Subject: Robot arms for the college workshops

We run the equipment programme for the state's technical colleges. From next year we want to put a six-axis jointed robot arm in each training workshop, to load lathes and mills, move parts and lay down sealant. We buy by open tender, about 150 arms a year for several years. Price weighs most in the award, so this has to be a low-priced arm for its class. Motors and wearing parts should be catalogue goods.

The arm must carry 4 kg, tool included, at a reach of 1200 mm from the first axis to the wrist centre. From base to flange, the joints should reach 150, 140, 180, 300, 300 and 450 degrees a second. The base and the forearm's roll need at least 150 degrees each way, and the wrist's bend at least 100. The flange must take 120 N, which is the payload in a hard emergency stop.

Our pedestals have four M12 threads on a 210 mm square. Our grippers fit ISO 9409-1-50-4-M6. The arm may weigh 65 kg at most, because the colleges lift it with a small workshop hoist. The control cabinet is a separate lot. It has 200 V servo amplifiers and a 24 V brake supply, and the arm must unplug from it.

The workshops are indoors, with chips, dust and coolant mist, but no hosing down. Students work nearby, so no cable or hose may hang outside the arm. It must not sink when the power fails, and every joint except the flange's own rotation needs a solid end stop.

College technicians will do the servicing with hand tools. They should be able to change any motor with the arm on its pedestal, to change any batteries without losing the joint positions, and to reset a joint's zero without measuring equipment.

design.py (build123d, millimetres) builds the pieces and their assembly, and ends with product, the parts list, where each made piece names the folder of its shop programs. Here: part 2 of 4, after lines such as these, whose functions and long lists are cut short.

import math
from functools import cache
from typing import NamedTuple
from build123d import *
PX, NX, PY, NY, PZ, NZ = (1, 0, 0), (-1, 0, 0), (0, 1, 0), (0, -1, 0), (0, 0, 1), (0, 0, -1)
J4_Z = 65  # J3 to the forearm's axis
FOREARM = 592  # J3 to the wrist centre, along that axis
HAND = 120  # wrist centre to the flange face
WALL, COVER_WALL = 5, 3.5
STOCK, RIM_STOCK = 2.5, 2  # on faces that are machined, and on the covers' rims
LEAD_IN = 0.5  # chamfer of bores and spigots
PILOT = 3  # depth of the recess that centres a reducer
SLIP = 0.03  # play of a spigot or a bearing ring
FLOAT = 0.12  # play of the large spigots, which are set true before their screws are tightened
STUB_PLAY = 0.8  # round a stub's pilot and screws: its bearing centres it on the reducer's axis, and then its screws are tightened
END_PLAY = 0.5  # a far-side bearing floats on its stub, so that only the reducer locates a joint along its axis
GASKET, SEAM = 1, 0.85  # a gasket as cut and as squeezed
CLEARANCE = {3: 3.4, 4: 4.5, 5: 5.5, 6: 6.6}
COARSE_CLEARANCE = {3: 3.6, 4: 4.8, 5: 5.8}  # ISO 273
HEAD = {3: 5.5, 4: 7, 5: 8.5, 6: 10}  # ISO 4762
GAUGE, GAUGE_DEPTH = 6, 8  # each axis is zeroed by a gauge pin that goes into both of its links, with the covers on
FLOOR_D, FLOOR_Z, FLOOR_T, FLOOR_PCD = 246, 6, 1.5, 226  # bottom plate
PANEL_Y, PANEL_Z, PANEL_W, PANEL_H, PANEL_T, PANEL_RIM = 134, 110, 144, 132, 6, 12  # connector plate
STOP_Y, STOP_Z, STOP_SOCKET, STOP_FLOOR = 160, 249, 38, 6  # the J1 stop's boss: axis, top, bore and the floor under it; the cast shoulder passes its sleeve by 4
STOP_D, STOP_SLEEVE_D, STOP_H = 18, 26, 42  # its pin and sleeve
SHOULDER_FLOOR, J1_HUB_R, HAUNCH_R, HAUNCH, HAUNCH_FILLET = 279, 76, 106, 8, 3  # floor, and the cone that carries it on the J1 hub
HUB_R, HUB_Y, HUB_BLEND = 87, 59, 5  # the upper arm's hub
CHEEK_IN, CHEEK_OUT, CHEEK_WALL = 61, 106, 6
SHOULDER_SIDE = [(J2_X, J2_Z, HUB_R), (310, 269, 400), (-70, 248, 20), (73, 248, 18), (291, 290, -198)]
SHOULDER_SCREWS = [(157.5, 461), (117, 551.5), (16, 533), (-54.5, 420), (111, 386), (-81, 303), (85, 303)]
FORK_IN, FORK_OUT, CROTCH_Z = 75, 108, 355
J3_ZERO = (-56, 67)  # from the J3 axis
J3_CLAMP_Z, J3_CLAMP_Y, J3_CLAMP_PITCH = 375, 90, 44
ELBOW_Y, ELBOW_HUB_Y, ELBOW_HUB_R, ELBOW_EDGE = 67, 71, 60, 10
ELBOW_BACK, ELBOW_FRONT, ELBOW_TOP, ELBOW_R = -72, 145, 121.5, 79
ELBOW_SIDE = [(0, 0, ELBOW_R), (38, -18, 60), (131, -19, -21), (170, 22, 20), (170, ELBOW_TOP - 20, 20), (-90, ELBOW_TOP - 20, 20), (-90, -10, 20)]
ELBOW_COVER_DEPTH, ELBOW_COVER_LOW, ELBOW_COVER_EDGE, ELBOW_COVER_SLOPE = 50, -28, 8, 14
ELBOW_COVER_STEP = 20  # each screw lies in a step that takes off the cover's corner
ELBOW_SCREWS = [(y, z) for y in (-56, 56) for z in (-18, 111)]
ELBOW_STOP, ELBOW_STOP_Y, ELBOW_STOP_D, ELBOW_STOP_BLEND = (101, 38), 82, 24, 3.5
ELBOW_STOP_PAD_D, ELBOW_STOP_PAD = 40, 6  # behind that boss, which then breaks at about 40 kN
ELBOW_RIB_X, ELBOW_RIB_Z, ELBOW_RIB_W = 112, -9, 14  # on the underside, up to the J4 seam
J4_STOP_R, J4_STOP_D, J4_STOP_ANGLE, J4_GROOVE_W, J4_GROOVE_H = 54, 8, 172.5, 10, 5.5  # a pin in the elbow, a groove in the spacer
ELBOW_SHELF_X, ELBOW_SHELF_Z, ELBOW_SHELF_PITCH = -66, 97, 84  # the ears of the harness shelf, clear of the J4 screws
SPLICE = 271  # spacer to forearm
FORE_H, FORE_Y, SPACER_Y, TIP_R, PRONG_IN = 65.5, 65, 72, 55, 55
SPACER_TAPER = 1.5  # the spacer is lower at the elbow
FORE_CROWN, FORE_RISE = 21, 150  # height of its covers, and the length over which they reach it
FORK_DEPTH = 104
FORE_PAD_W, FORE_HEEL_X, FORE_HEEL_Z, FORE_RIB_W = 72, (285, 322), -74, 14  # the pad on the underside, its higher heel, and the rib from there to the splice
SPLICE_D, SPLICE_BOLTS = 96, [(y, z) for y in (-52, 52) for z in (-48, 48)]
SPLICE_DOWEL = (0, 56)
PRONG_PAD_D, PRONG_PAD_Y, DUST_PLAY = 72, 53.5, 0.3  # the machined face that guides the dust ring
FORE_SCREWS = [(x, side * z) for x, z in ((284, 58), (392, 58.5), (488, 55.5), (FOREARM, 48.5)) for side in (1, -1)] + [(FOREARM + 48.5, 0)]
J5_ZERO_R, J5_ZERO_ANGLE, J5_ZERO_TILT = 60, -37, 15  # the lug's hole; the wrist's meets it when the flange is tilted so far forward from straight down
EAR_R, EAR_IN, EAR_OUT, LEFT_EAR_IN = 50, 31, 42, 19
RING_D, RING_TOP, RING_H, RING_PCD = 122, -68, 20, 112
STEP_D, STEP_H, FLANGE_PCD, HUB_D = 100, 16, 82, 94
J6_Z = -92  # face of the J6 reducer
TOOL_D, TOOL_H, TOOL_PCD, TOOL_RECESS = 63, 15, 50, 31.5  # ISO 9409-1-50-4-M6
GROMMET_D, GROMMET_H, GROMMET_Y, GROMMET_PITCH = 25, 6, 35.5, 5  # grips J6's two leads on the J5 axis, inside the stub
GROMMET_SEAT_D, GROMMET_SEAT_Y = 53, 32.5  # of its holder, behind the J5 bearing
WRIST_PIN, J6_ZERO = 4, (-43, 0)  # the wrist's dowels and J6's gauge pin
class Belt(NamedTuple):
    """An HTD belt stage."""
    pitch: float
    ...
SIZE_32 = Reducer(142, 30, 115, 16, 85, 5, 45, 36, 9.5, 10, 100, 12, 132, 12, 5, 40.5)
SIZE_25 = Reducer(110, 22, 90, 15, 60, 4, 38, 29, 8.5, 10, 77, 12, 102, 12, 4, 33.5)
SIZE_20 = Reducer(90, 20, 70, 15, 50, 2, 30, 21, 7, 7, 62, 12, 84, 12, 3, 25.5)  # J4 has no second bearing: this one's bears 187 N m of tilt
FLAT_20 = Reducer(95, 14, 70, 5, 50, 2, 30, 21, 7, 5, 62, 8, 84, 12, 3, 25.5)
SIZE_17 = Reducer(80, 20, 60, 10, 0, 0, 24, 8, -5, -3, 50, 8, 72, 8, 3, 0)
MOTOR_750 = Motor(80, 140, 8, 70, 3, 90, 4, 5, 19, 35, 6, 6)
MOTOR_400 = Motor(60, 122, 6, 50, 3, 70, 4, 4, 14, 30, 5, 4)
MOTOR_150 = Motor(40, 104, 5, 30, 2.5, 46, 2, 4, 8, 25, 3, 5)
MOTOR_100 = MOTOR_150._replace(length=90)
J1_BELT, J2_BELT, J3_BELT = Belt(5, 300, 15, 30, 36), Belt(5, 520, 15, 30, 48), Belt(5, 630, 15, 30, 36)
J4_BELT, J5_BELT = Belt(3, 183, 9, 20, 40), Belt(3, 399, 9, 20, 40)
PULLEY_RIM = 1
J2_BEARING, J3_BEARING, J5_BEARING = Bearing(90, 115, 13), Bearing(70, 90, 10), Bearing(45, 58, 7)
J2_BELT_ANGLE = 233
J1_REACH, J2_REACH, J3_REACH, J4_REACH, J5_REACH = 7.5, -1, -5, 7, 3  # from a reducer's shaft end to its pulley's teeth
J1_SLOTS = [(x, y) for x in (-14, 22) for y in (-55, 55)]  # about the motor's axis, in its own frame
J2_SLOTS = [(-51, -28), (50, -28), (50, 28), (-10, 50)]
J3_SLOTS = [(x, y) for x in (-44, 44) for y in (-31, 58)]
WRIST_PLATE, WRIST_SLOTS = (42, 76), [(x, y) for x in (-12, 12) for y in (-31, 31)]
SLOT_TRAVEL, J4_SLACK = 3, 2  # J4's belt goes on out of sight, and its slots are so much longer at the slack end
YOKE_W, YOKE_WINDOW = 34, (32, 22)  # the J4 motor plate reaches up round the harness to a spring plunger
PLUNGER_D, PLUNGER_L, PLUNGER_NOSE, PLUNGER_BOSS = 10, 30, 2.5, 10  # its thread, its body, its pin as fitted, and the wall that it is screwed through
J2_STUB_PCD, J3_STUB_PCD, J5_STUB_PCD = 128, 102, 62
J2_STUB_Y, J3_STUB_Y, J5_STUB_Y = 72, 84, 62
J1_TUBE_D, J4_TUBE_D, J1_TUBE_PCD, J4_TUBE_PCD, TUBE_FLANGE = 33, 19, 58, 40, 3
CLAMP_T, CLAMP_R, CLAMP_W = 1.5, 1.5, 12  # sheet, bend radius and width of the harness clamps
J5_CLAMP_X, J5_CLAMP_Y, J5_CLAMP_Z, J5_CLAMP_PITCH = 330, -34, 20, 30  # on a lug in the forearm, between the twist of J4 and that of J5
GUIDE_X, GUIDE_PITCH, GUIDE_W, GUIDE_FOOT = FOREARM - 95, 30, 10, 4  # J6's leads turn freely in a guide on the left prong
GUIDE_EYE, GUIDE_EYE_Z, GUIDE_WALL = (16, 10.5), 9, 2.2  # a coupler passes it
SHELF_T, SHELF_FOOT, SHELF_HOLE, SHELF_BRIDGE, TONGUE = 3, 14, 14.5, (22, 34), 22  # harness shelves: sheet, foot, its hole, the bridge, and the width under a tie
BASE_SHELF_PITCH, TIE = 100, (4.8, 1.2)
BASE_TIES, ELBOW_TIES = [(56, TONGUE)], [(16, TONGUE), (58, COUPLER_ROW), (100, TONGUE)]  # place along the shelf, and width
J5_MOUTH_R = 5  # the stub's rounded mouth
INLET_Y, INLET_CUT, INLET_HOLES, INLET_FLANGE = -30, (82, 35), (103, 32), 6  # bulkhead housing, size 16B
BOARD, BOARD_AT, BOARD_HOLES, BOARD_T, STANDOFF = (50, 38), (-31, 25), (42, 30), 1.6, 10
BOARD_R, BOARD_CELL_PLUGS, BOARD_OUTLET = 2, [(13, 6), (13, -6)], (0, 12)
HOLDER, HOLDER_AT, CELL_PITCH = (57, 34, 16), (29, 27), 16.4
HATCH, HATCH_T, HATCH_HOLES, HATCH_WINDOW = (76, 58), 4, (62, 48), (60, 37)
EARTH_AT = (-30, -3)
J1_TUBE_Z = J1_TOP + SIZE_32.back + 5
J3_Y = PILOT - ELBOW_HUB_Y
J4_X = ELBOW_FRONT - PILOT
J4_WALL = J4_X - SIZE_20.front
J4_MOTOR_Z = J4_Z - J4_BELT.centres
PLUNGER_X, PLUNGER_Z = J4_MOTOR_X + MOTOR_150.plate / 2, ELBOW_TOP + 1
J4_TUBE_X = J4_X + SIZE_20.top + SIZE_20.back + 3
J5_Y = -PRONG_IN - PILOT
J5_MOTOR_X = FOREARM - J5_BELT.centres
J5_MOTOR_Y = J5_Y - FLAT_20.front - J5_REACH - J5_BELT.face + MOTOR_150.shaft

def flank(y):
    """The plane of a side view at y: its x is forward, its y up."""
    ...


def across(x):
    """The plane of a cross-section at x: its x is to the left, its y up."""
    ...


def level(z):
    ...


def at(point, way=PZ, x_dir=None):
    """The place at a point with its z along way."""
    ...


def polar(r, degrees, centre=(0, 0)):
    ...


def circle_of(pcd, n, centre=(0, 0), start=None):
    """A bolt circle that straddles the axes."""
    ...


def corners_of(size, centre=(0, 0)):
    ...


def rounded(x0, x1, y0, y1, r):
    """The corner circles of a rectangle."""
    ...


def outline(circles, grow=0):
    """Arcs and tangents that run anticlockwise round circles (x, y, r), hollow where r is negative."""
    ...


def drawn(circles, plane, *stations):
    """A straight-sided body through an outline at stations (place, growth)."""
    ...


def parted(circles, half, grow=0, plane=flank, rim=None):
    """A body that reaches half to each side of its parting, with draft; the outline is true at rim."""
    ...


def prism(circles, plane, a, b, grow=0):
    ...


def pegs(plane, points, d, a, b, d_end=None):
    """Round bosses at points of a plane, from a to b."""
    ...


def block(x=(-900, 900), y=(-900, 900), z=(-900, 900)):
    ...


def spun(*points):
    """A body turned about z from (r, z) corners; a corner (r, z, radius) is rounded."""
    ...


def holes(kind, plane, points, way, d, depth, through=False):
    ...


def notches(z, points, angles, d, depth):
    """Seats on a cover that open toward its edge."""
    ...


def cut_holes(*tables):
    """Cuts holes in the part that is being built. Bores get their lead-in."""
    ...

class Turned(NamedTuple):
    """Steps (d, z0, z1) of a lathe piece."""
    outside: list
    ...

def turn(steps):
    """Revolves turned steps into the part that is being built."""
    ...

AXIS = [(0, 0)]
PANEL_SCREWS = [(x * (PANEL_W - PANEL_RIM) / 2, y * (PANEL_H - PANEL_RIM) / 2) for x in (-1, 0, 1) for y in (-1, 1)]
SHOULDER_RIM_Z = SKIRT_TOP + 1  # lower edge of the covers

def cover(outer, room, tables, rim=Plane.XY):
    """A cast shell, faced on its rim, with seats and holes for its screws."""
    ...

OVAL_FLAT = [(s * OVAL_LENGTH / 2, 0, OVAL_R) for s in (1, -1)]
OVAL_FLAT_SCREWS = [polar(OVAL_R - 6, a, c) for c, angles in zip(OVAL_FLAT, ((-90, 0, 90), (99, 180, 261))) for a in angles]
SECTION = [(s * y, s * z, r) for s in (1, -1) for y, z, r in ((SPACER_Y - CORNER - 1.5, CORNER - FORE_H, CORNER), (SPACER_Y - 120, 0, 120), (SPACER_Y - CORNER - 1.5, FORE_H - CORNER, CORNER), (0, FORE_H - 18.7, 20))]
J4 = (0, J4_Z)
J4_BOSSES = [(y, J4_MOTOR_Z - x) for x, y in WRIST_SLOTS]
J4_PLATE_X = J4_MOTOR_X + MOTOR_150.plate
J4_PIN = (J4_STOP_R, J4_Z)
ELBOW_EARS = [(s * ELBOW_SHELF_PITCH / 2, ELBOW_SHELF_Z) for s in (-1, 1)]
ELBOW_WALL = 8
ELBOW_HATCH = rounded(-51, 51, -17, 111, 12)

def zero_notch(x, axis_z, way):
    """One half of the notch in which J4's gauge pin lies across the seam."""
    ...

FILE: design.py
ELBOW_HOLES = {
    "right face": holes("seat", flank(-ELBOW_HUB_Y), AXIS, PY, 2 * ELBOW_HUB_R + 4, 4),
    "J3 pilot": holes("bore", flank(-ELBOW_HUB_Y), AXIS, PY, SIZE_25.ring_d, PILOT),
    "J3 ring": holes("drill", flank(J3_Y), circle_of(SIZE_25.ring_pcd, SIZE_25.ring_n), PY, CLEARANCE[4], ELBOW_WALL, True),
    "left face": holes("seat", flank(ELBOW_HUB_Y), AXIS, NY, 2 * ELBOW_HUB_R + 4, 4),
    "bearing": holes("bore", flank(ELBOW_HUB_Y), AXIS, NY, J3_BEARING.d + SLIP, J3_BEARING.width),
    "passage": holes("opening", flank(ELBOW_HUB_Y - J3_BEARING.width), AXIS, NY, J3_BEARING.d - 3, 4, True),
    "J3 ring seat": holes("recess", flank(J3_Y + ELBOW_WALL), AXIS, PY, SIZE_25.ring_pcd + 10, 4),
    "J4 pilot": holes("bore", across(ELBOW_FRONT), [J4], NX, SIZE_20.ring_d, PILOT),
    "J4 ring": holes("drill", across(J4_X), circle_of(SIZE_20.ring_pcd, SIZE_20.ring_n, J4), NX, CLEARANCE[3], SIZE_20.front, True),
    "J4 ring seats": holes("seat", across(J4_WALL), circle_of(SIZE_20.ring_pcd, SIZE_20.ring_n, J4), PX, 7, 3),
    "plate seats": holes("seat", across(J4_PLATE_X), J4_BOSSES, PX, 14, 4),
    "plate": holes("tap", across(J4_PLATE_X), J4_BOSSES, PX, 4, 9.5),
    "cover": holes("tap", across(ELBOW_BACK), ELBOW_SCREWS, PX, 4, 9),
    "shelf seats": holes("seat", across(ELBOW_SHELF_X), ELBOW_EARS, PX, 20, 8),
    "shelf": holes("tap", across(ELBOW_SHELF_X), ELBOW_EARS, PX, 4, 9),
    "J4 stop": holes("ream", across(ELBOW_FRONT), [J4_PIN], NX, J4_STOP_D, 10),
    "J3 zero": holes("ream", flank(ELBOW_Y + 0.5), [J3_ZERO], NY, GAUGE, GAUGE_DEPTH),
    "J4 zero": zero_notch(ELBOW_FRONT, J4_Z, NX),
    "plunger": holes("tap", level(PLUNGER_Z + 0.5), [(PLUNGER_X, 0)], NZ, PLUNGER_D, PLUNGER_BOSS + 0.5, True),
}


def elbow_trunk(wall, x0, x1):
    with BuildPart() as trunk:
        add(parted(ELBOW_SIDE, ELBOW_Y - wall, -wall))
        fillet([e for e in trunk.edges() if abs(abs(e.position_at(0.5).Y) - ELBOW_Y + wall) < 0.01], ELBOW_EDGE - wall)
        add(block(x=(x0, x1)), mode=Mode.INTERSECT)
    return trunk.part


@cache
def elbow_outer():
    section = [(y, z + J4_Z, r) for y, z, r in SECTION]
    with BuildPart() as body:
        add(elbow_trunk(0, ELBOW_BACK - STOCK, ELBOW_FRONT - 6))
        add(drawn(section, across, (ELBOW_FRONT - 28, -9.4), (ELBOW_FRONT - 11, -SPACER_TAPER), (ELBOW_FRONT + STOCK, -SPACER_TAPER)))
        for side in (-1, 1):
            add(pegs(flank, AXIS, 2 * ELBOW_HUB_R + 1, side * (ELBOW_Y - 2), side * (ELBOW_HUB_Y + STOCK), 2 * ELBOW_HUB_R))
        root, foot, tall = ELBOW_STOP_D / 2, ELBOW_STOP_D / 2 + ELBOW_STOP_BLEND + 1, ELBOW_STOP_Y - ELBOW_Y  # the stop boss meets the cheek at the ends of the J3 range
        add(at((ELBOW_STOP[0], -ELBOW_Y, ELBOW_STOP[1]), NY) * spun((0, -2), (foot, -2), (foot, -0.2), (root, 0.3, ELBOW_STOP_BLEND), (root - 3, tall, 5), (0, tall)))
        add(parted(rounded(ELBOW_RIB_X, ELBOW_FRONT + 10, ELBOW_RIB_Z, 4, 3), ELBOW_RIB_W / 2) & block(x=(0, ELBOW_FRONT + STOCK)))
    return body.part


@cache
def elbow_room():
    with BuildPart() as room:
        add(elbow_trunk(WALL, ELBOW_BACK + 5, J4_WALL - 1.6))
        add(prism(ELBOW_HATCH, across, ELBOW_BACK - 6, ELBOW_BACK + 8))
        add(pegs(flank, AXIS, 104, J3_Y + ELBOW_WALL + 1.6, -ELBOW_Y), mode=Mode.SUBTRACT)
        add(pegs(flank, AXIS, 104, ELBOW_HUB_Y - J3_BEARING.width - 4, ELBOW_Y), mode=Mode.SUBTRACT)
        add(pegs(across, J4_BOSSES, 11, J4_PLATE_X - 2, J4_X, 13), mode=Mode.SUBTRACT)
        add(pegs(across, ELBOW_SCREWS, 13, ELBOW_BACK - 8, ELBOW_BACK + 15), mode=Mode.SUBTRACT)
        add(pegs(across, [J4_PIN], 18, ELBOW_FRONT - 16, J4_X), mode=Mode.SUBTRACT)
        add(pegs(flank, [ELBOW_STOP], ELBOW_STOP_PAD_D - 8, WALL + ELBOW_STOP_PAD - ELBOW_Y, WALL - 1 - ELBOW_Y, ELBOW_STOP_PAD_D), mode=Mode.SUBTRACT)
        add(pegs(level, [(PLUNGER_X, 0)], 2 * PLUNGER_D, PLUNGER_Z - PLUNGER_BOSS, ELBOW_TOP, 2 * PLUNGER_D + 4), mode=Mode.SUBTRACT)
        for y, z in ELBOW_EARS:
            add(prism([(y, z, 6.5), (math.copysign(ELBOW_Y - WALL, y), z, 7.5)], across, ELBOW_SHELF_X - 2, ELBOW_SHELF_X + 14), mode=Mode.SUBTRACT)
        add(pegs(flank, [J3_ZERO], 15, ELBOW_Y - GAUGE_DEPTH - 4, ELBOW_Y), mode=Mode.SUBTRACT)
        add(pegs(flank, AXIS, 62, -50, -ELBOW_HUB_Y - 6) + pegs(flank, AXIS, J3_BEARING.d - 9, 50, ELBOW_HUB_Y + 6))
        add(pegs(across, [J4], 48, J4_WALL - 6, ELBOW_FRONT + 6))
    return room.part


def make_elbow():
    with BuildPart() as elbow:
        add(elbow_outer())
        add(elbow_room(), mode=Mode.SUBTRACT)
        add(block(x=(ELBOW_BACK, ELBOW_FRONT)), mode=Mode.INTERSECT)
        cut_holes(*ELBOW_HOLES.values())
    return elbow.part


ELBOW_COVER_HOLES = [*(notches(8, ELBOW_SCREWS, angles, ELBOW_COVER_STEP, 44) for angles in ((180, 180, 0, 0), (270, 90, 270, 90))),
                     holes("drill", level(8), ELBOW_SCREWS, NZ, CLEARANCE[4], 8, True)]


def elbow_rim(inset=0, r=11, drop=0):
    return rounded(inset - ELBOW_Y, ELBOW_Y - inset, ELBOW_COVER_LOW + inset, ELBOW_TOP + 0.5 - inset - drop, r)


def elbow_hood(wall=0):
    wires = []
    for degrees in (-6, 10, 26, 42, 58, 74, 90):
        rise = (ELBOW_COVER_DEPTH - wall) * math.sin(math.radians(degrees))
        inset = wall + (ELBOW_COVER_EDGE - wall) * (1 - math.cos(math.radians(max(degrees, 0)))) + 0.05 * rise
        wires.append(level(rise) * outline(elbow_rim(inset, 11 - wall + max(degrees, 0) / 10, ELBOW_COVER_SLOPE * math.sin(math.radians(max(degrees, 0))) ** 2)))
    return Solid.make_loft(wires)


def elbow_cover_bodies():
    with BuildPart() as room:
        add(elbow_hood(COVER_WALL + 0.5))
        for y, z in ELBOW_SCREWS:  # each screw's boss fills its corner
            boss = corners_of((20, 20), (y + math.copysign(10, y), z + math.copysign(10, z)))
            add(drawn([(*p, ELBOW_COVER_STEP / 2 + COVER_WALL) for p in boss], level, (-6, 0), (ELBOW_COVER_DEPTH, 1)), mode=Mode.SUBTRACT)
    with BuildPart() as outer:
        add(elbow_hood())
        split(bisect_by=level(-RIM_STOCK))
    return outer.part, room.part


def make_elbow_cover():
    return cover(*elbow_cover_bodies(), ELBOW_COVER_HOLES)


# ================================================================ Forearm, drawn about the J4 axis with x from J3

SPACER_X = ELBOW_FRONT + 1
J4_SEAT = J4_X + SIZE_20.top
SPLICE_WALL = 8
J4_GROOVE_END = J4_STOP_ANGLE - math.degrees((J4_GROOVE_W - J4_STOP_D) / 2 / J4_STOP_R)
SPACER_HOLES = {
    "J4 pilot": holes("bore", across(SPACER_X), AXIS, PX, SIZE_20.d, J4_SEAT - SPACER_X),
    "boss relief": holes("bore", across(J4_SEAT), AXIS, PX, SIZE_20.boss_d + 2, 2.5),
    "shaft relief": holes("bore", across(J4_SEAT + 2.5), AXIS, PX, SIZE_20.shaft_d + 3, J4_TUBE_X - J4_SEAT - 2.5, True),
    "J4 housing": holes("tap", across(J4_SEAT), circle_of(SIZE_20.pcd, SIZE_20.n), PX, 3, J4_TUBE_X - J4_SEAT + 1.5, True),
    "splice seats": holes("seat", across(SPLICE - SPLICE_WALL), SPLICE_BOLTS, PX, 12, SPLICE - SPLICE_WALL - SPACER_X),
    "splice": holes("drill", across(SPLICE), SPLICE_BOLTS, NX, CLEARANCE[6], SPLICE_WALL, True),
    "splice pilot": holes("bore", across(SPLICE), AXIS, NX, SPLICE_D, SPLICE_WALL + 2, True),
    "tube seat": holes("seat", across(J4_TUBE_X), AXIS, NX, 52, 3),
    "tube": holes("tap", across(J4_TUBE_X), circle_of(J4_TUBE_PCD, 3), NX, 3, J4_TUBE_X - J4_SEAT - 2.5, True),
    "dowel": holes("ream", across(SPLICE), [SPLICE_DOWEL], NX, 6, SPLICE_WALL + 2, True),
    "J4 zero": zero_notch(SPACER_X, 0, PX),
}


@cache
def spacer_outer():
    return drawn(SECTION, across, (SPACER_X - STOCK, -SPACER_TAPER), (SPLICE + STOCK, 0))


@cache
def spacer_room():
    with BuildPart() as room:
        add(drawn(SECTION, across, (SPACER_X + WALL, 0.5 - WALL - SPACER_TAPER), (SPLICE - SPLICE_WALL - 1.6, 0.5 - WALL)))
        add(pegs(across, AXIS, SIZE_20.d + 9, SPACER_X, J4_TUBE_X + 1.5), mode=Mode.SUBTRACT)
        add(pegs(across, AXIS, 2 * J4_STOP_R + J4_GROOVE_W + 8, SPACER_X, SPACER_X + J4_GROOVE_H + WALL), mode=Mode.SUBTRACT)
        add(pegs(across, AXIS, SIZE_20.d - 5, SPACER_X - 6, J4_SEAT - 2) + pegs(across, AXIS, 26, J4_SEAT - 3, J4_TUBE_X + 3))
        add(pegs(across, AXIS, SPLICE_D - 5, SPLICE - 12, SPLICE + 6))
    return room.part


def j4_groove():
    """The middle line of the groove in which the elbow's stop pin runs."""
    return Edge.make_circle(J4_STOP_R, start_angle=-J4_GROOVE_END, end_angle=J4_GROOVE_END)


def make_forearm_spacer():
    with BuildPart() as spacer:
        add(spacer_outer())
        add(spacer_room(), mode=Mode.SUBTRACT)
        add(block(x=(SPACER_X, SPLICE)), mode=Mode.INTERSECT)
        with BuildSketch(across(SPACER_X)):
            SlotArc(j4_groove(), J4_GROOVE_W)
        extrude(amount=J4_GROOVE_H, mode=Mode.SUBTRACT)
        cut_holes(*SPACER_HOLES.values())
    return spacer.part


J5 = (FOREARM, 0)
FORE_SIDE = [(*J5, TIP_R), (357, FORE_H - 2500, 2500), (SPLICE - 30, FORE_H - 12, 12), (SPLICE - 30, 12 - FORE_H, 12), (357, 2500 - FORE_H, 2500)]
FORE_PAD = [(305, -62, 3), (310, -FORE_H, 3.5), (472, 2.8 - FORE_H, 3.5), (476, -59.5, 3)]
FORE_SPIGOT = 4
FORE_WINDOW = rounded(SPLICE + 28, FOREARM - FORK_DEPTH - 12, -46, 46, 12)
J5_BOSSES = [(J5_MOTOR_X - x, y) for x, y in WRIST_SLOTS]
J5_STUB_D = 50
J5_CLAMP_SCREWS, J5_CLAMP_BACK = [(J5_CLAMP_X, J5_CLAMP_Z + s * J5_CLAMP_PITCH / 2) for s in (1, -1)], J5_CLAMP_Y + 11
J5_LUG = polar(J5_ZERO_R, J5_ZERO_ANGLE, J5)
FOREARM_HOLES = {
    "splice": holes("tap", across(SPLICE), SPLICE_BOLTS, PX, 6, 14),
    "dowel": holes("ream", across(SPLICE), [SPLICE_DOWEL], PX, 6, 9),
    "J5 passage": holes("bore", flank(-FORE_Y), [J5], PY, 52, FORE_Y - PRONG_IN, True),
    "J5 pilot": holes("recess", flank(-PRONG_IN), [J5], NY, FLAT_20.ring_d, PILOT),
    "J5 ring seats": holes("seat", flank(3 - FORE_Y), circle_of(FLAT_20.ring_pcd, FLAT_20.ring_n, J5), PY, 6.5, 4),
    "J5 ring": holes("drill", flank(3 - FORE_Y), circle_of(FLAT_20.ring_pcd, FLAT_20.ring_n, J5), PY, CLEARANCE[3], FORE_Y - PRONG_IN - 3, True),
    "plate": holes("tap", flank(J5_MOTOR_Y), J5_BOSSES, PY, 4, 9),
    "right cover": holes("tap", flank(-FORE_Y), FORE_SCREWS[:6], PY, 4, 9.5),
    "right tip": holes("tap", flank(-FORE_Y), FORE_SCREWS[6:], PY, 4, FORE_Y - PRONG_IN, True),
    "stub seat": holes("seat", flank(J5_STUB_Y), [J5], NY, J5_STUB_PCD + 10, FORE_Y - J5_STUB_Y),
    "stub bore": holes("bore", flank(J5_STUB_Y), [J5], NY, J5_STUB_D + STUB_PLAY, J5_STUB_Y - PRONG_PAD_Y, True),
    "pad": holes("recess", flank(PRONG_PAD_Y), [J5], NY, PRONG_PAD_D + 3, STOCK + 0.5),
    "stub": holes("tap", flank(J5_STUB_Y), circle_of(J5_STUB_PCD, 4, J5), NY, 3, J5_STUB_Y - PRONG_PAD_Y, True),
    "left cover": holes("tap", flank(FORE_Y), FORE_SCREWS[:6], NY, 4, 9.5),
    "left tip": holes("tap", flank(FORE_Y), FORE_SCREWS[6:], NY, 4, FORE_Y - PRONG_IN, True),
    "guide": holes("tap", flank(FORE_Y), [(GUIDE_X, s * GUIDE_PITCH / 2) for s in (-1, 1)], NY, 3, 7.5),
    "clamp seat": holes("seat", flank(J5_CLAMP_Y), J5_CLAMP_SCREWS[:1], PY, 20, 4)._replace(runs=[Vector(0, 0, -J5_CLAMP_PITCH - 20)]),
    "clamp": holes("tap", flank(J5_CLAMP_Y), J5_CLAMP_SCREWS, PY, 3, 7.5),
    "zero": holes("ream", flank(FORE_Y), [J5_LUG], NY, GAUGE, 3, True),
}


@cache
def forearm_outer():
    """The forearm before its fork is taken out."""
    face = FORE_Y + STOCK
    lug = [(J5_LUG[0] + 2, J5_LUG[1] - 2, 4), (J5_LUG[0] + 1, -6, 4), (FOREARM + 20, J5_LUG[1] - 4, 4)]
    with BuildPart() as body:
        add(parted(FORE_SIDE, face, rim=FORE_Y) & block(x=(SPLICE - STOCK, 900)))
        add(pegs(across, AXIS, SPLICE_D + 2 * STOCK, SPLICE - FORE_SPIGOT - STOCK, SPLICE))
        add(parted(FORE_PAD, FORE_PAD_W / 2))
        add(parted(rounded(*FORE_HEEL_X, FORE_HEEL_Z, 3 - FORE_H, 3), FORE_PAD_W / 2 + 0.5))
        add(parted(rounded(SPLICE - 10, FORE_HEEL_X[0] + 8, FORE_HEEL_Z + 1, 3 - FORE_H, 3), FORE_RIB_W / 2) & block(x=(SPLICE - STOCK, 900)))
        add(prism(lug, flank, FORE_Y - 3, face))
    return body.part


@cache
def forearm_fork():
    """The slot for the wrist, with the scallops that let its ring swing to 120 degrees."""
    with BuildPart() as fork:
        add(prism(rounded(FOREARM - FORK_DEPTH, FOREARM + 90, -PRONG_IN, PRONG_IN, 24), level, -90, 90))
        add(pegs(flank, [J5], PRONG_PAD_D, PRONG_PAD_Y - STOCK, PRONG_IN + 1), mode=Mode.SUBTRACT)
        add(pegs(flank, [J5], J5_STUB_D - 5, -FORE_Y - 10, FORE_Y + 10))
        for degrees in (107, 120, -107, -120):
            way = Vector(math.cos(math.radians(degrees)), 0, math.sin(math.radians(degrees)))
            add(Solid.make_cylinder(RING_D / 2 + 1.5, 45, Plane(Vector(FOREARM, 0, 0) + way * 50, z_dir=way)))
    return fork.part


@cache
def forearm_room():
    face = FORE_Y + STOCK
    end = FOREARM - FORK_DEPTH - WALL
    with BuildPart() as room:
        add(parted(FORE_SIDE, FORE_Y - WALL, -WALL, rim=FORE_Y) & block(x=(SPLICE + 6, end)))
        add(parted([(min(x, FORE_PAD[2][0] - WALL), z + WALL, r) for x, z, r in FORE_PAD], FORE_PAD_W / 2 - WALL))
        add(parted(rounded(FORE_HEEL_X[0] + WALL, FORE_HEEL_X[1] - WALL, FORE_HEEL_Z + WALL, 10 - FORE_H, 3), FORE_PAD_W / 2 + 0.5 - WALL))
        add(prism(FORE_WINDOW, flank, -face - 1, face + 1))
        add(pegs(across, AXIS, SPLICE_D - 14, SPLICE - 12, SPLICE + 8))
        add(pegs(across, SPLICE_BOLTS, 16, SPLICE, SPLICE + 19) + pegs(across, [SPLICE_DOWEL], 14, SPLICE, SPLICE + 14), mode=Mode.SUBTRACT)
        for side in (-1, 1):
            add(pegs(flank, FORE_SCREWS[:6], 12, side * (PRONG_IN - 4), side * FORE_Y), mode=Mode.SUBTRACT)
            add(block((J5_MOTOR_X - 18, J5_MOTOR_X + 18), (J5_MOTOR_Y - 2, J5_MOTOR_Y + 13), sorted((side * 24, side * 70))), mode=Mode.SUBTRACT)  # motor lugs
        add(prism(rounded(J5_CLAMP_X - 7, J5_CLAMP_X + 7, J5_CLAMP_SCREWS[1][1] - 7, FORE_H + 10, 4), flank, J5_CLAMP_Y - 2, J5_CLAMP_BACK), mode=Mode.SUBTRACT)
    return room.part


def make_forearm():
    with BuildPart() as forearm:
        add(forearm_outer())
        add(forearm_fork(), mode=Mode.SUBTRACT)
        add(forearm_room(), mode=Mode.SUBTRACT)
        add(block(x=(SPLICE - FORE_SPIGOT, 900), y=(-FORE_Y, FORE_Y)), mode=Mode.INTERSECT)
        r = (SPLICE_D - SLIP) / 2
        add(at((SPLICE, 0, 0), NX) * spun((r, 0), (120, 0), (120, FORE_SPIGOT), (r - LEAD_IN, FORE_SPIGOT), (r, FORE_SPIGOT - LEAD_IN)), mode=Mode.SUBTRACT)
        add(block((J5_MOTOR_X - 19, J5_MOTOR_X + 19), (J5_MOTOR_Y - 3, J5_MOTOR_Y), (-40, 40)), mode=Mode.SUBTRACT)
        cut_holes(*FOREARM_HOLES.values())
    return forearm.part


FORE_COVER_HOLES = [holes("seat", level(3), FORE_SCREWS[:2], NZ, 10, 6), notches(3, FORE_SCREWS[2:], (90, 270) * 3 + (0,), 10, 18),
                    holes("drill", level(3), FORE_SCREWS, NZ, CLEARANCE[4], 3, True)]


def forearm_hood(wall, start):
    """A forearm cover's skin: nearly flat at the spacer, crowned over the belt, domed at the tip."""
    edges = [e for e in outline(FORE_SIDE, -wall).edges() if e.position_at(0.5).Y > -1e-6 and e.position_at(0.5).X > SPLICE - 20]
    rim = [e.position_at(k / 60) for e in edges for k in range(61)]
    rim = sorted(((p.X, p.Y) for p in rim if p.Y > 0))
    height = lambda x: next(a[1] + (b[1] - a[1]) * (x - a[0]) / (b[0] - a[0]) for a, b in zip(rim, rim[1:]) if a[0] <= x < b[0])
    stations = [(x := start + (FOREARM - 8 - start) * k / 22, height(x)) for k in range(23)] + [polar(TIP_R - wall, a, J5) for a in (84, 70, 56, 43, 30, 17, 4)]
    root, wires = SPACER_Y - FORE_Y - SEAM, []
    for x, h in stations:
        t = min((x - SPLICE) / FORE_RISE, 1)
        ease = t * t * (3 - 2 * t)
        crown = (root + (FORE_CROWN - root) * ease - wall * 0.9) * min(h / (TIP_R - wall), 1) ** 0.7
        foot, full = -RIM_STOCK - bool(wall), 0.97 - 0.2 * ease
        half = [(h, foot), (h - 0.06 * crown, (0.9 - 0.15 * ease) * crown), (full * h, crown), (0, crown)]
        left, right = ([(x, s * y, z) for y, z in half] for s in (1, -1))
        wires.append(Wire([Edge.make_bezier(*left), Edge.make_bezier(*right[::-1]), Edge.make_line(right[0], left[0])]))
    return Solid.make_loft(wires)


def forearm_cover_bodies():
    with BuildPart() as room:
        add(forearm_hood(COVER_WALL + 0.5, SPLICE + 24))
        add(pegs(level, FORE_SCREWS[2:], 16, -4, FORE_CROWN, 18), mode=Mode.SUBTRACT)
    return forearm_hood(0, SPLICE + 0.5), room.part


def make_forearm_cover():
    return cover(*forearm_cover_bodies(), FORE_COVER_HOLES)


# ================================================================ Wrist body, drawn about the wrist centre with its flange down

J5_SEAT = J5_Y + FLAT_20.top
J6_MOTOR_Z = J6_Z + SIZE_17.top
RING_SPIGOT_D = 90
EAR_RELIEF_D = 2 * (TIP_R + 3)
WRIST_ZERO, WRIST_ZERO_Y = polar(J5_ZERO_R, J5_ZERO_ANGLE - J5_ZERO_TILT), 34
RING_DOWEL, FLANGE_DOWEL = (RING_PCD / 2, 0), (FLANGE_PCD / 2, 0)

WRIST_HOLES = {
    "right face": holes("seat", flank(-EAR_OUT), AXIS, PY, EAR_RELIEF_D, 21),
    "J5 pilot": holes("bore", flank(-EAR_OUT), AXIS, PY, FLAT_20.d, EAR_OUT + J5_SEAT),
    "boss relief": holes("bore", flank(J5_SEAT), AXIS, PY, FLAT_20.boss_d + 2, 2.5),
    "shaft relief": holes("bore", flank(J5_SEAT + 2.5), AXIS, PY, 46, 0.5 - J5_SEAT - EAR_IN, True),  # passes the cutter that finishes the bearing's seat
    "J5 housing": holes("tap", flank(J5_SEAT), circle_of(FLAT_20.pcd, FLAT_20.n), PY, 3, -J5_SEAT - EAR_IN + 1.5),
    "left face": holes("seat", flank(EAR_OUT), AXIS, NY, EAR_RELIEF_D, 21),
    "bearing": holes("bore", flank(EAR_OUT), AXIS, NY, J5_BEARING.d + SLIP, J5_BEARING.width),
    "grommet": holes("bore", flank(EAR_OUT - J5_BEARING.width), AXIS, NY, GROMMET_SEAT_D, EAR_OUT - J5_BEARING.width - GROMMET_SEAT_Y),
    "ring pilot": holes("bore", level(RING_TOP), AXIS, PZ, RING_SPIGOT_D, 3.5),
    "reducer room": holes("bore", level(RING_TOP + 3.5), AXIS, PZ, SIZE_17.d + 2, 6.5),
    "ring": holes("tap", level(RING_TOP), circle_of(RING_PCD, 12), PZ, 4, 8.5),
    "dowel": holes("ream", level(RING_TOP), [RING_DOWEL], PZ, WRIST_PIN, 6.5),
    "zero seat": holes("seat", flank(WRIST_ZERO_Y), [WRIST_ZERO], NY, 8, 20),
    "zero": holes("ream", flank(WRIST_ZERO_Y), [WRIST_ZERO], NY, GAUGE, GAUGE_DEPTH - 2),
}


@cache
def wrist_outer():
    neck = [(23, -19, 22), (23, 19, 22), (0, 19.8, 22), (-23, 19, 22), (-23, -19, 22), (0, -19.8, 22)]
    r, face = RING_D / 2, EAR_OUT + STOCK
    with BuildPart() as body:
        add(spun((0, RING_TOP - STOCK), (r, RING_TOP - STOCK), (r, -53, 8), (40, -48), (0, -48)))
        add(prism(neck, level, -52, 0) & spun((0, -60), (58, -60), (58, -22), (48, -14, 6), (0, -8)))
        add(parted(rounded(-EAR_IN - 5, EAR_IN + 5, -30, 38, 8), 28, plane=across) & pegs(flank, AXIS, 2 * EAR_R - 12, -40, 40)[0])  # houses the J6 motor
        for side, inner, edge in ((-1, EAR_IN, 2), (1, LEFT_EAR_IN, 6)):
            add(at((0, 0, 0), (0, side, 0)) * spun((0, inner - 1), (EAR_R, inner + 0.7, edge), (EAR_R, face), (0, face)))
    return body.part


@cache
def wrist_room():
    with BuildPart() as room:
        add(pegs(level, AXIS, SIZE_17.d - 4, RING_TOP - 8, -56))
        add(prism(rounded(-36, 36, -EAR_IN, EAR_IN + 2, 20), level, -58, -19))
        add(prism(rounded(-23.5, 23.5, -EAR_IN, EAR_IN + 2, 3), level, -60, 32))
        add(pegs(flank, AXIS, 2 * EAR_R - 10, LEFT_EAR_IN + 5, EAR_IN + 2))
        add(pegs(flank, AXIS, GROMMET_SEAT_D + 8, GROMMET_SEAT_Y - 2, EAR_OUT), mode=Mode.SUBTRACT)
        add(pegs(flank, AXIS, GROMMET_SEAT_D - 5, EAR_IN - 4, EAR_OUT + 8) + pegs(flank, AXIS, FLAT_20.shaft_d - 2, 4 - EAR_IN, -EAR_OUT - 8))
    return room.part


def make_wrist_body():
    with BuildPart() as wrist:
        add(wrist_outer())
        add(wrist_room(), mode=Mode.SUBTRACT)
        split(bisect_by=level(RING_TOP))
        cut_holes(*WRIST_HOLES.values())
    return wrist.part


# ================================================================ Turned pieces

WRIST_RING = Turned([(RING_D, RING_TOP - RING_H, RING_TOP), (RING_SPIGOT_D - SLIP, RING_TOP, RING_TOP + 3)],
                    [(SIZE_17.ring_d + 1, RING_TOP - RING_H, J6_Z + SIZE_17.ring_h), (SIZE_17.d, J6_Z + SIZE_17.ring_h, RING_TOP + 3)])
RING_SEAT = RING_TOP - RING_H + 2
WRIST_RING_HOLES = [holes("seat", level(RING_SEAT), circle_of(RING_PCD, 12), PZ, 7.5, 2),
                    holes("drill", level(RING_SEAT), circle_of(RING_PCD, 12), PZ, CLEARANCE[4], RING_TOP - RING_SEAT, True),
                    holes("tap", level(RING_TOP - RING_H), circle_of(SIZE_17.pcd, SIZE_17.n), PZ, 3, J6_Z + SIZE_17.ring_h - RING_TOP + RING_H, True),
                    holes("ream", level(RING_TOP - RING_H), [J6_ZERO], PZ, WRIST_PIN, 4),
                    holes("ream", level(RING_TOP), [RING_DOWEL], NZ, WRIST_PIN, 6)]
HUB_Z, STEP_Z = J6_Z - 5, TOOL_H - HAND
OUTPUT_HUB = Turned([(HUB_D - FLOAT, HUB_Z, J6_Z + 2.5)], [(30, HUB_Z, J6_Z), (SIZE_17.ring_d, J6_Z, J6_Z + 2.5)])
OUTPUT_HUB_HOLES = [holes("drill", level(HUB_Z), circle_of(SIZE_17.ring_pcd, SIZE_17.ring_n), PZ, CLEARANCE[3], 5, True),
                    holes("tap", level(HUB_Z), circle_of(FLANGE_PCD, 8), PZ, 4, 7.5, True),
                    holes("ream", level(HUB_Z), [FLANGE_DOWEL], PZ, WRIST_PIN, 7.5, True),
                    holes("drill", level(HUB_Z), [J6_ZERO], PZ, CLEARANCE[4], 7.5, True)]
TOOL_FLANGE = Turned([(TOOL_D - 0.02, -HAND, STEP_Z), (STEP_D, STEP_Z, STEP_Z + STEP_H)],
                     [(TOOL_RECESS, -HAND, 6 - HAND), (0, 6 - HAND, 9 - HAND), (38, 9 - HAND, HUB_Z - 4), (66, HUB_Z - 4, HUB_Z), (HUB_D, HUB_Z, STEP_Z + STEP_H)])
FLANGE_SEAT = STEP_Z + 4.5
TOOL_FLANGE_HOLES = [holes("seat", level(FLANGE_SEAT), circle_of(FLANGE_PCD, 8), PZ, 8, 4.5),
                     holes("drill", level(FLANGE_SEAT), circle_of(FLANGE_PCD, 8), PZ, CLEARANCE[4], HUB_Z - FLANGE_SEAT, True),
                     holes("tap", level(-HAND), circle_of(TOOL_PCD, 4), PZ, 6, 10),
                     holes("ream", level(-HAND), [(TOOL_PCD / 2, 0)], PZ, 6, 7),
                     holes("ream", level(STEP_Z), [FLANGE_DOWEL, J6_ZERO], PZ, WRIST_PIN, HUB_Z - STEP_Z, True)]


def turned_piece(steps, tables=()):
    with BuildPart() as piece:
        turn(steps)
        cut_holes(*tables)
    return piece.part


def make_wrist_ring():
    return turned_piece(WRIST_RING, WRIST_RING_HOLES)


def make_output_hub():
    return turned_piece(OUTPUT_HUB, OUTPUT_HUB_HOLES)


def make_tool_flange():
    return turned_piece(TOOL_FLANGE, TOOL_FLANGE_HOLES)


def stub(bearing, reach, wall, pcd, start, screw, flange):
    """A hollow stub that carries a fork's far side."""
    tip = -reach - bearing.width
    outside = [(bearing.bore - SLIP, tip, END_PLAY - reach), (bearing.bore + 6, END_PLAY - reach, -wall), (bearing.d + 1 - STUB_PLAY, -wall, 0), (pcd + HEAD[screw] + 3, 0, flange)]
    inside = [(bearing.bore - 10, tip, 4 - wall), (bearing.d - 10, 4 - wall, flange)]
    return Turned(outside, inside), [holes("drill", level(flange), circle_of(pcd, 6, start=start), NZ, COARSE_CLEARANCE[screw], flange, True)]


J2_STUB = stub(J2_BEARING, J2_STUB_Y - HUB_Y, J2_STUB_Y - CHEEK_IN - 0.5, J2_STUB_PCD, 30, 5, 5)
J3_STUB = stub(J3_BEARING, J3_STUB_Y - ELBOW_HUB_Y, J3_STUB_Y - FORK_IN, J3_STUB_PCD, 0, 4, 4)
J5_TIP, J5_STEP = EAR_OUT - J5_BEARING.width - J5_STUB_Y, EAR_OUT + END_PLAY - J5_STUB_Y
J5_STUB = (Turned([(J5_BEARING.bore - SLIP, J5_TIP, J5_STEP), (J5_STUB_D - SLIP, J5_STEP, 0), (J5_STUB_PCD + 8, 0, 3)], [(J5_BEARING.bore - 8, J5_TIP, 3)]),
           [holes("drill", level(3), circle_of(J5_STUB_PCD, 4), NZ, COARSE_CLEARANCE[3], 3, True)])
GROMMET_END = GROMMET_Y + GROMMET_H + 0.5
GROMMET_HOLDER = Turned([(GROMMET_SEAT_D - SLIP, GROMMET_SEAT_Y, GROMMET_SEAT_Y + 2), (J5_BEARING.bore - 11, GROMMET_SEAT_Y + 2, GROMMET_END)],
                        [(GROMMET_D - 4, GROMMET_SEAT_Y, GROMMET_Y), (GROMMET_D, GROMMET_Y, GROMMET_END)])
DUST_RING_H = PRONG_PAD_Y - EAR_OUT - 2 * DUST_PLAY
DUST_RING = Turned([(FLAT_20.d, 0, DUST_RING_H)], [(J5_STUB_D + 0.1, 0, DUST_RING_H)])
J1_TUBE = (Turned([(J1_TUBE_D + 0.9, J1_TUBE_Z - SHOULDER_FLOOR, 0), (J1_TUBE_PCD + 10, 0, TUBE_FLANGE), (J1_TUBE_D, TUBE_FLANGE, 100)], [(J1_TUBE_D - 4, J1_TUBE_Z - SHOULDER_FLOOR, 100)]),
           [holes("drill", level(0), circle_of(J1_TUBE_PCD, 3, start=-60), PZ, CLEARANCE[3], TUBE_FLANGE, True)])
J4_TUBE_TIP = J4_WALL - J4_REACH - J4_BELT.face - 5 - J4_TUBE_X
J4_TUBE = (Turned([(J4_TUBE_D, J4_TUBE_TIP, -2.5), (SIZE_20.shaft_d + 2.9, -2.5, 0), (J4_TUBE_PCD + 9, 0, TUBE_FLANGE)], [(J4_TUBE_D - 3, J4_TUBE_TIP, TUBE_FLANGE)]),
           [holes("drill", level(TUBE_FLANGE), circle_of(J4_TUBE_PCD, 3), NZ, CLEARANCE[3], TUBE_FLANGE, True)])


def make_j2_stub():
    return turned_piece(*J2_STUB)


def make_j3_stub():
    return turned_piece(*J3_STUB)


def make_j5_stub():
    """J6's leads are drawn through it, so its mouth is rounded."""
    steps, tables = J5_STUB
    (bore, _, top), = steps.inside
    r = bore / 2
    with BuildPart() as piece:
        turn(steps)
        add(spun((0, top - J5_MOUTH_R - 1), (r, top - J5_MOUTH_R - 1), (r, top, J5_MOUTH_R), (r + J5_MOUTH_R + 1, top), (r + J5_MOUTH_R + 1, top + 1), (0, top + 1)), mode=Mode.SUBTRACT)
        cut_holes(*tables)
    return piece.part


def make_grommet_holder():
    """Turns with the wrist, inside the J5 stub."""
    return turned_piece(GROMMET_HOLDER)


# The J1 stop: a pin of mild steel in a polyurethane sleeve, which the skirt's nose meets 1.5 degrees past each end of the range. The drive's peak torque (2.7 kN) leaves it straight.
# An overrun at full speed (86 J) bends it some 6 mm at 10 kN, which nose and boss bear
J1_STOP = (Turned([(STOP_D - SLIP, -STOP_SOCKET, STOP_H), (STOP_SLEEVE_D - 3, STOP_H, STOP_H + 3)], [(0, -STOP_SOCKET, STOP_H + 3)]),
           [holes("tap", level(-STOP_SOCKET), AXIS, PZ, 6, 12)])
STOP_SLEEVE = Turned([(STOP_SLEEVE_D, 0, STOP_H)], [(STOP_D, 0, STOP_H)])


def make_j1_stop():
    return turned_piece(*J1_STOP)


def make_j1_stop_sleeve():
    return turned_piece(STOP_SLEEVE)


def make_dust_ring():
    return turned_piece(DUST_RING)


def make_j1_cable_tube():
    return turned_piece(*J1_TUBE)


def make_j4_cable_tube():
    return turned_piece(*J4_TUBE)


# ================================================================ Pulleys. The motors' are bought, with two rims; the reducers' have none, so that a belt slides on from the motor's side.

class Pulley(NamedTuple):
    belt: Belt
    teeth: int
    z: float  # where the teeth start
    steps: Turned
    holes: list
    keyway: tuple = ()  # width, and depth from the axis

    @property
    def profile(self):
        """The circles of the tooth form: for each groove a tip, its bottom and a tip."""
        r, depth, tip, lean = self.belt.groove
        outer = self.belt.tip_d(self.teeth) / 2
        bottom = outer - depth + r
        half = lean + math.degrees(math.asin((r + tip - bottom * math.sin(math.radians(lean))) / (outer - tip)))
        return [(*polar(far, 360 * k / self.teeth + turn), size) for k in range(self.teeth) for far, turn, size in ((outer - tip, -half, tip), (bottom, 0, -r), (outer - tip, half, tip))]


def motor_pulley(motor, belt):
    """Drawn from the motor's flange face: hub, rim, teeth, rim."""
    z, tip, screw = motor.shaft - belt.face, belt.tip_d(belt.motor_teeth), 4 if motor.shaft_d > 10 else 3
    start, end, hub, rim = motor.plate + 1, motor.shaft + PULLEY_RIM, motor.shaft_d + (16 if screw == 4 else 10), round(tip + belt.pitch * 1.1)
    steps = Turned([(hub, start, z - PULLEY_RIM), (rim, z - PULLEY_RIM, z), (tip, z, motor.shaft), (rim, motor.shaft, end)], [(motor.shaft_d, start, end)])
    set_screw = holes("tap", flank(hub / 2), [(0, (start + z - PULLEY_RIM) / 2)], NY, screw, hub / 2, True)
    return Pulley(belt, belt.motor_teeth, z, steps, [set_screw], (motor.key, motor.shaft_d / 2 + {6: 2.8, 5: 2.3, 3: 1.4}[motor.key]))  # DIN 6885


def gear_pulley(size, belt, reach, web):
    """Drawn from the end of the reducer's hollow shaft: socket, hub, teeth."""
    start, end = min(reach, -2), reach + belt.face
    hub = [(size.shaft_d + (5 if belt.pitch == 5 else 4), start, reach)] if reach > start else []
    steps = Turned([*hub, (belt.tip_d(belt.gear_teeth), reach, end)], [(size.shaft_d, start, 0), (size.bore - 1.4, 0, web), (size.shaft_pcd + 6.5, web, end)])
    return Pulley(belt, belt.gear_teeth, reach, steps, [holes("drill", level(0), circle_of(size.shaft_pcd, 4), PZ, 3.2, web, True)])


PULLEY_750, PULLEY_400, PULLEY_150 = motor_pulley(MOTOR_750, J1_BELT), motor_pulley(MOTOR_400, J3_BELT), motor_pulley(MOTOR_150, J4_BELT)
J1_PULLEY, J2_PULLEY, J3_PULLEY = gear_pulley(SIZE_32, J1_BELT, J1_REACH, 11), gear_pulley(SIZE_32, J2_BELT, J2_REACH, 7), gear_pulley(SIZE_25, J3_BELT, J3_REACH, 7)
J4_PULLEY, J5_PULLEY = gear_pulley(SIZE_20, J4_BELT, J4_REACH, 13), gear_pulley(FLAT_20, J5_BELT, J5_REACH, 11)


def pulley_piece(p):
    with BuildPart() as pulley:
        turn(p.steps)
        with BuildSketch(level(p.z)):
            Circle(p.belt.tip_d(p.teeth))
            add(Face(outline(p.profile)), mode=Mode.SUBTRACT)
        extrude(amount=p.belt.face, mode=Mode.SUBTRACT)
        if p.keyway:
            with BuildSketch():
                Rectangle(p.keyway[1], p.keyway[0], align=(Align.MIN, Align.CENTER))
            extrude(amount=p.z + p.belt.face + PULLEY_RIM, mode=Mode.SUBTRACT)
        cut_holes(*p.holes)
    return pulley.part


def make_pulley_750():
    return pulley_piece(PULLEY_750)


def make_pulley_400():
    return pulley_piece(PULLEY_400)


def make_pulley_150():
    return pulley_piece(PULLEY_150)


def make_j1_pulley():
    return pulley_piece(J1_PULLEY)


def make_j2_pulley():
    return pulley_piece(J2_PULLEY)


def make_j3_pulley():
    return pulley_piece(J3_PULLEY)


def make_j4_pulley():
    return pulley_piece(J4_PULLEY)


def make_j5_pulley():
    return pulley_piece(J5_PULLEY)


# ================================================================ Plates and gaskets

def motor_bolts(motor):
    return circle_of(motor.pcd, motor.n, start=45)


def motor_plate_holes(motor):
    return [holes("tap", level(motor.plate), motor_bolts(motor), NZ, motor.screw, motor.plate, True)]


def motor_plate(motor, slots, screw, slant, size, yoke=0, slack=0):
    """Carries a motor; its slots run along the belt, to tension it. A yoke reaches so far toward the reducer, and past its axis."""
    with BuildPart() as plate:
        with BuildSketch():
            RectangleRounded(*size, 6)
            if yoke:
                RectangleRounded(yoke, YOKE_W, 8, align=(Align.MAX, Align.CENTER))
                with Locations((8 - yoke, 0)):
                    RectangleRounded(*YOKE_WINDOW, 8, align=(Align.MIN, Align.CENTER), mode=Mode.SUBTRACT)
            for x, y in slots:
                if abs(x) > size[0] / 2 - 6 or abs(y) > size[1] / 2 - 6:
                    with Locations((x * 0.8, y * 0.8)):
                        SlotCenterToCenter(0.4 * math.hypot(x, y), 2 * screw + motor.plate + 2, rotation=math.degrees(math.atan2(y, x)))
            Circle(motor.pilot_d / 2 + 0.15, mode=Mode.SUBTRACT)
            with Locations(*(polar(slack / 2, slant, slot) for slot in slots)):
                SlotCenterToCenter(SLOT_TRAVEL + slack, CLEARANCE[screw], rotation=slant, mode=Mode.SUBTRACT)
        extrude(amount=motor.plate)
        cut_holes(*motor_plate_holes(motor))
    return plate.part


def make_j1_motor_plate():
    return motor_plate(MOTOR_750, J1_SLOTS, 5, 0, (82, 82))


def make_j2_motor_plate():
    return motor_plate(MOTOR_750, J2_SLOTS, 5, J2_BELT_ANGLE, (82, 82))


def make_j3_motor_plate():
    return motor_plate(MOTOR_400, J3_SLOTS, 5, 90, (64, 64))


def make_j4_motor_plate():
    return motor_plate(MOTOR_150, WRIST_SLOTS, 4, 0, WRIST_PLATE, PLUNGER_Z - PLUNGER_L - PLUNGER_NOSE - J4_MOTOR_Z, J4_SLACK)


def make_wrist_motor_plate():
    return motor_plate(MOTOR_150, WRIST_SLOTS, 4, 0, WRIST_PLATE)


class Clamp(NamedTuple):
    """A saddle over the harness. Between them lies foam tape, 3 thick and squeezed to WRAP."""
    pitch: float
    screw: int
    bundle: tuple  # its width and height

    @property
    def gap(self):
        return self.bundle[0] + 2 * WRAP

    @property
    def height(self):
        return self.bundle[1] + 2 * WRAP

    @property
    def length(self):
        return round(self.pitch + 2.6 * self.screw)


WRAP, BASE_BUNDLE, WRIST_BUNDLE = 2, 21, 12
CLAMPS = {2: Clamp(J2_STUB_PCD / 2, 5, (16.5, 16.5)), 3: Clamp(J3_CLAMP_PITCH, 4, (15, 15)), 5: Clamp(J5_CLAMP_PITCH, 3, (WRIST_BUNDLE, WRIST_BUNDLE))}


def cable_clamp(c):
    x, z, t = (c.gap + CLAMP_T) / 2, c.height + CLAMP_T / 2, CLAMP_T / 2
    with BuildPart() as saddle:
        with BuildLine(Plane.XZ):
            FilletPolyline((-c.length / 2, t), (-x, t), (-x, z), (x, z), (x, t), (c.length / 2, t), radius=CLAMP_R + t)
        with BuildSketch(across(-c.length / 2)):
            with Locations((0, t)):
                Rectangle(CLAMP_W, CLAMP_T)
        sweep()
        cut_holes(holes("drill", level(0), [(s * c.pitch / 2, 0) for s in (-1, 1)], PZ, CLEARANCE[c.screw], CLAMP_T))
    return saddle.part


def make_j2_cable_clamp():
    return cable_clamp(CLAMPS[2])


def make_j3_cable_clamp():
    return cable_clamp(CLAMPS[3])


def make_j5_cable_clamp():
    return cable_clamp(CLAMPS[5])


GUIDE_HOLES = holes("drill", level(0), [(s * GUIDE_PITCH / 2, 0) for s in (-1, 1)], PZ, CLEARANCE[3], GUIDE_FOOT, True)


def make_j5_cable_guide():
    """An eye with rounded mouths that keeps J6's leads off the forearm and its cover."""
    with BuildPart() as guide:
        with BuildSketch(flank(0)):
            Rectangle(GUIDE_PITCH + 8, GUIDE_FOOT, align=(Align.CENTER, Align.MIN))
            RectangleRounded(GUIDE_EYE[0] + 2 * GUIDE_WALL, 2 * (GUIDE_EYE_Z + GUIDE_EYE[1] / 2 + GUIDE_WALL), GUIDE_EYE[1] / 2 + GUIDE_WALL)
            split(bisect_by=Plane.ZX)
            with Locations((0, GUIDE_EYE_Z)):
                SlotOverall(*GUIDE_EYE, mode=Mode.SUBTRACT)
        extrude(amount=GUIDE_W / 2, both=True)
        fillet([edge for face in guide.faces().filter_by(Axis.Y) for edge in face.inner_wires()[0].edges()], 1.5)
        cut_holes(GUIDE_HOLES)
    return guide.part


def shelf_outline(pitch, ties, start):
    """Corners of a harness shelf, from start outward: two arms, a bridge, and a tongue that is notched for each tie and ends under the foam tape."""
    inner, outer, notch, (near, far) = (pitch - SHELF_FOOT) / 2, (pitch + SHELF_FOOT) / 2, TIE[0] / 2 + 0.3, SHELF_BRIDGE
    tongue = lambda z, w: [(w / 2 + 2, z - CLAMP_W / 2), (w / 2 + 2, z - notch), (w / 2, z - notch), (w / 2, z + notch), (w / 2 + 2, z + notch), (w / 2 + 2, z + CLAMP_W / 2)]
    half = [*(p for z, w in ties if z < near for p in tongue(z, w)), (inner, near), (inner, start), (outer, start), (outer, far), *(p for z, w in ties if z > far for p in tongue(z, w))]
    return half + [(-x, z) for x, z in half[::-1]]


def harness_shelf(pitch, ties):
    """Its two feet stand on z = 0, with their holes on the x axis."""
    with BuildPart() as shelf:
        with BuildSketch(flank(-SHELF_HOLE)):
            Polygon(*shelf_outline(pitch, ties, 2 * SHELF_T), align=None)
        extrude(amount=-SHELF_T)
        for side in (-1, 1):
            with BuildSketch(across(side * pitch / 2)) as foot:
                Polygon((-SHELF_HOLE, 0), (SHELF_FOOT / 2, 0), (SHELF_FOOT / 2, SHELF_T), (SHELF_T - SHELF_HOLE, SHELF_T), (SHELF_T - SHELF_HOLE, 3 * SHELF_T), (-SHELF_HOLE, 3 * SHELF_T), align=None)
                for inset in (SHELF_T, 0):
                    fillet(foot.vertices().sort_by_distance((inset - SHELF_HOLE, inset, 0))[0], 2 * SHELF_T - inset)
            extrude(amount=SHELF_FOOT / 2, both=True)
        cut_holes(holes("drill", level(0), [(s * pitch / 2, 0) for s in (-1, 1)], PZ, CLEARANCE[4], SHELF_T))
    return shelf.part


def make_base_harness_shelf():
    return harness_shelf(BASE_SHELF_PITCH, BASE_TIES)


def make_elbow_harness_shelf():
    return harness_shelf(ELBOW_SHELF_PITCH, ELBOW_TIES)


def make_bottom_plate():
    with BuildPart() as plate:
        with BuildSketch():
            Circle(FLOOR_D / 2 - 0.5)
            with Locations(*circle_of(FLOOR_PCD, 4)):
                Circle(CLEARANCE[4] / 2, mode=Mode.SUBTRACT)
        extrude(amount=FLOOR_T)
    return plate.part


INLET_SCREWS, BOARD_SCREWS = corners_of(INLET_HOLES, (0, INLET_Y)), corners_of(BOARD_HOLES, BOARD_AT)
HOLDER_SCREWS, HATCH_SCREWS = [(s * 15, s * CELL_PITCH / 2) for s in (-1, 1)], corners_of(HATCH_HOLES, HOLDER_AT)
SHELF_SCREWS = [(s * BASE_SHELF_PITCH / 2, INLET_Y) for s in (-1, 1)]
PANEL_HOLES = [holes("tap", level(PANEL_T), INLET_SCREWS + SHELF_SCREWS + HATCH_SCREWS + [EARTH_AT], NZ, 4, PANEL_T, True),
               holes("ream", level(PANEL_T), BOARD_SCREWS, NZ, 4.2, PANEL_T, True), holes("drill", level(PANEL_T), PANEL_SCREWS, NZ, CLEARANCE[4], PANEL_T, True)]


def make_connector_plate():
    with BuildPart() as plate:
        with BuildSketch():
            RectangleRounded(PANEL_W, PANEL_H, 8)
            with Locations((0, INLET_Y)):
                RectangleRounded(*INLET_CUT, 2, mode=Mode.SUBTRACT)
            with Locations(HOLDER_AT):
                RectangleRounded(*HATCH_WINDOW, 2, mode=Mode.SUBTRACT)
        extrude(amount=PANEL_T)
        cut_holes(*PANEL_HOLES)
    return plate.part


HATCH_TAPS = holes("tap", level(HATCH_T), HOLDER_SCREWS, NZ, 3, HATCH_T, True)


def make_battery_hatch():
    """Carries the cell holder, and comes out with it on slack leads, while the connector plate stays."""
    with BuildPart() as hatch:
        with BuildSketch():
            RectangleRounded(*HATCH, 7)
            with Locations(*corners_of(HATCH_HOLES)):
                Circle(CLEARANCE[4] / 2, mode=Mode.SUBTRACT)
        extrude(amount=HATCH_T)
        cut_holes(HATCH_TAPS)
    return hatch.part


def gasket(circles, screws, screw, keep=(-900, -900), sill=0, width=6):
    """A frame of rubber sheet with a pad at each screw; keep cuts it off at the left and below, where its band is sill wide."""
    beyond = lambda step: Face(Wire.make_polygon(corners_of((2000, 2000), (keep[0] + step + 1000, keep[1] + step + 1000))))
    with BuildSketch() as opening:
        add(Face(outline(circles, -width)))
        add(beyond(sill), mode=Mode.INTERSECT)
        with Locations(*screws):
            Circle(screw + 2.5, mode=Mode.SUBTRACT)
    with BuildPart() as frame:
        with BuildSketch():
            add(Face(outline(circles)))
            add(beyond(0), mode=Mode.INTERSECT)
            add(opening.sketch, mode=Mode.SUBTRACT)
            with Locations(*screws):
                Circle(CLEARANCE[screw] / 2, mode=Mode.SUBTRACT)
        extrude(amount=GASKET)
    return frame.part


def make_shoulder_gasket():
    return gasket(SHOULDER_SIDE, SHOULDER_SCREWS, 5, (-900, SHOULDER_RIM_Z), 6, 5)


def make_oval_gasket():
    return gasket(OVAL_FLAT, OVAL_FLAT_SCREWS, 5, width=5)


def make_elbow_gasket():
    return gasket(elbow_rim(), ELBOW_SCREWS, 4)


def make_forearm_gasket():
    return gasket(FORE_SIDE, FORE_SCREWS, 4, (SPLICE + 0.5, -900), 22)


def make_connector_gasket():
    return gasket([(x, y, r) for x, y, r in rounded(-PANEL_W / 2, PANEL_W / 2, -PANEL_H / 2, PANEL_H / 2, 11)], PANEL_SCREWS, 4, width=10)


def make_hatch_gasket():
    with BuildPart() as frame:
        with BuildSketch():
            RectangleRounded(*HATCH, 7)
            RectangleRounded(*HATCH_WINDOW, 2, mode=Mode.SUBTRACT)
            with Locations(*corners_of(HATCH_HOLES)):
                Circle(CLEARANCE[4] / 2, mode=Mode.SUBTRACT)
        extrude(amount=GASKET)
    return frame.part


def make_battery_board():
    """Joins the two cells through diodes to the encoders' backup line.."""
    with BuildPart() as board:
        with BuildSketch():
            RectangleRounded(*BOARD, BOARD_R)
            with Locations(*corners_of(BOARD_HOLES)):
                Circle(1.6, mode=Mode.SUBTRACT)
        extrude(amount=BOARD_T)
    return board.part


# ================================================================ Bought units

def ring_taps(size):
    return holes("tap", level(0), circle_of(size.ring_pcd, size.ring_n), PZ, size.screw, 2 * size.screw + (size.screw > 3))


def shaft_taps(size):
    return [holes("tap", level(z), circle_of(size.shaft_pcd, 4), way, 3, 7) for z, way in ((-size.front, PZ), (size.top + size.back, NZ))]


J6_MOTOR_TAPS = holes("tap", level(SIZE_17.top), motor_bolts(MOTOR_100), NZ, 4, 7)
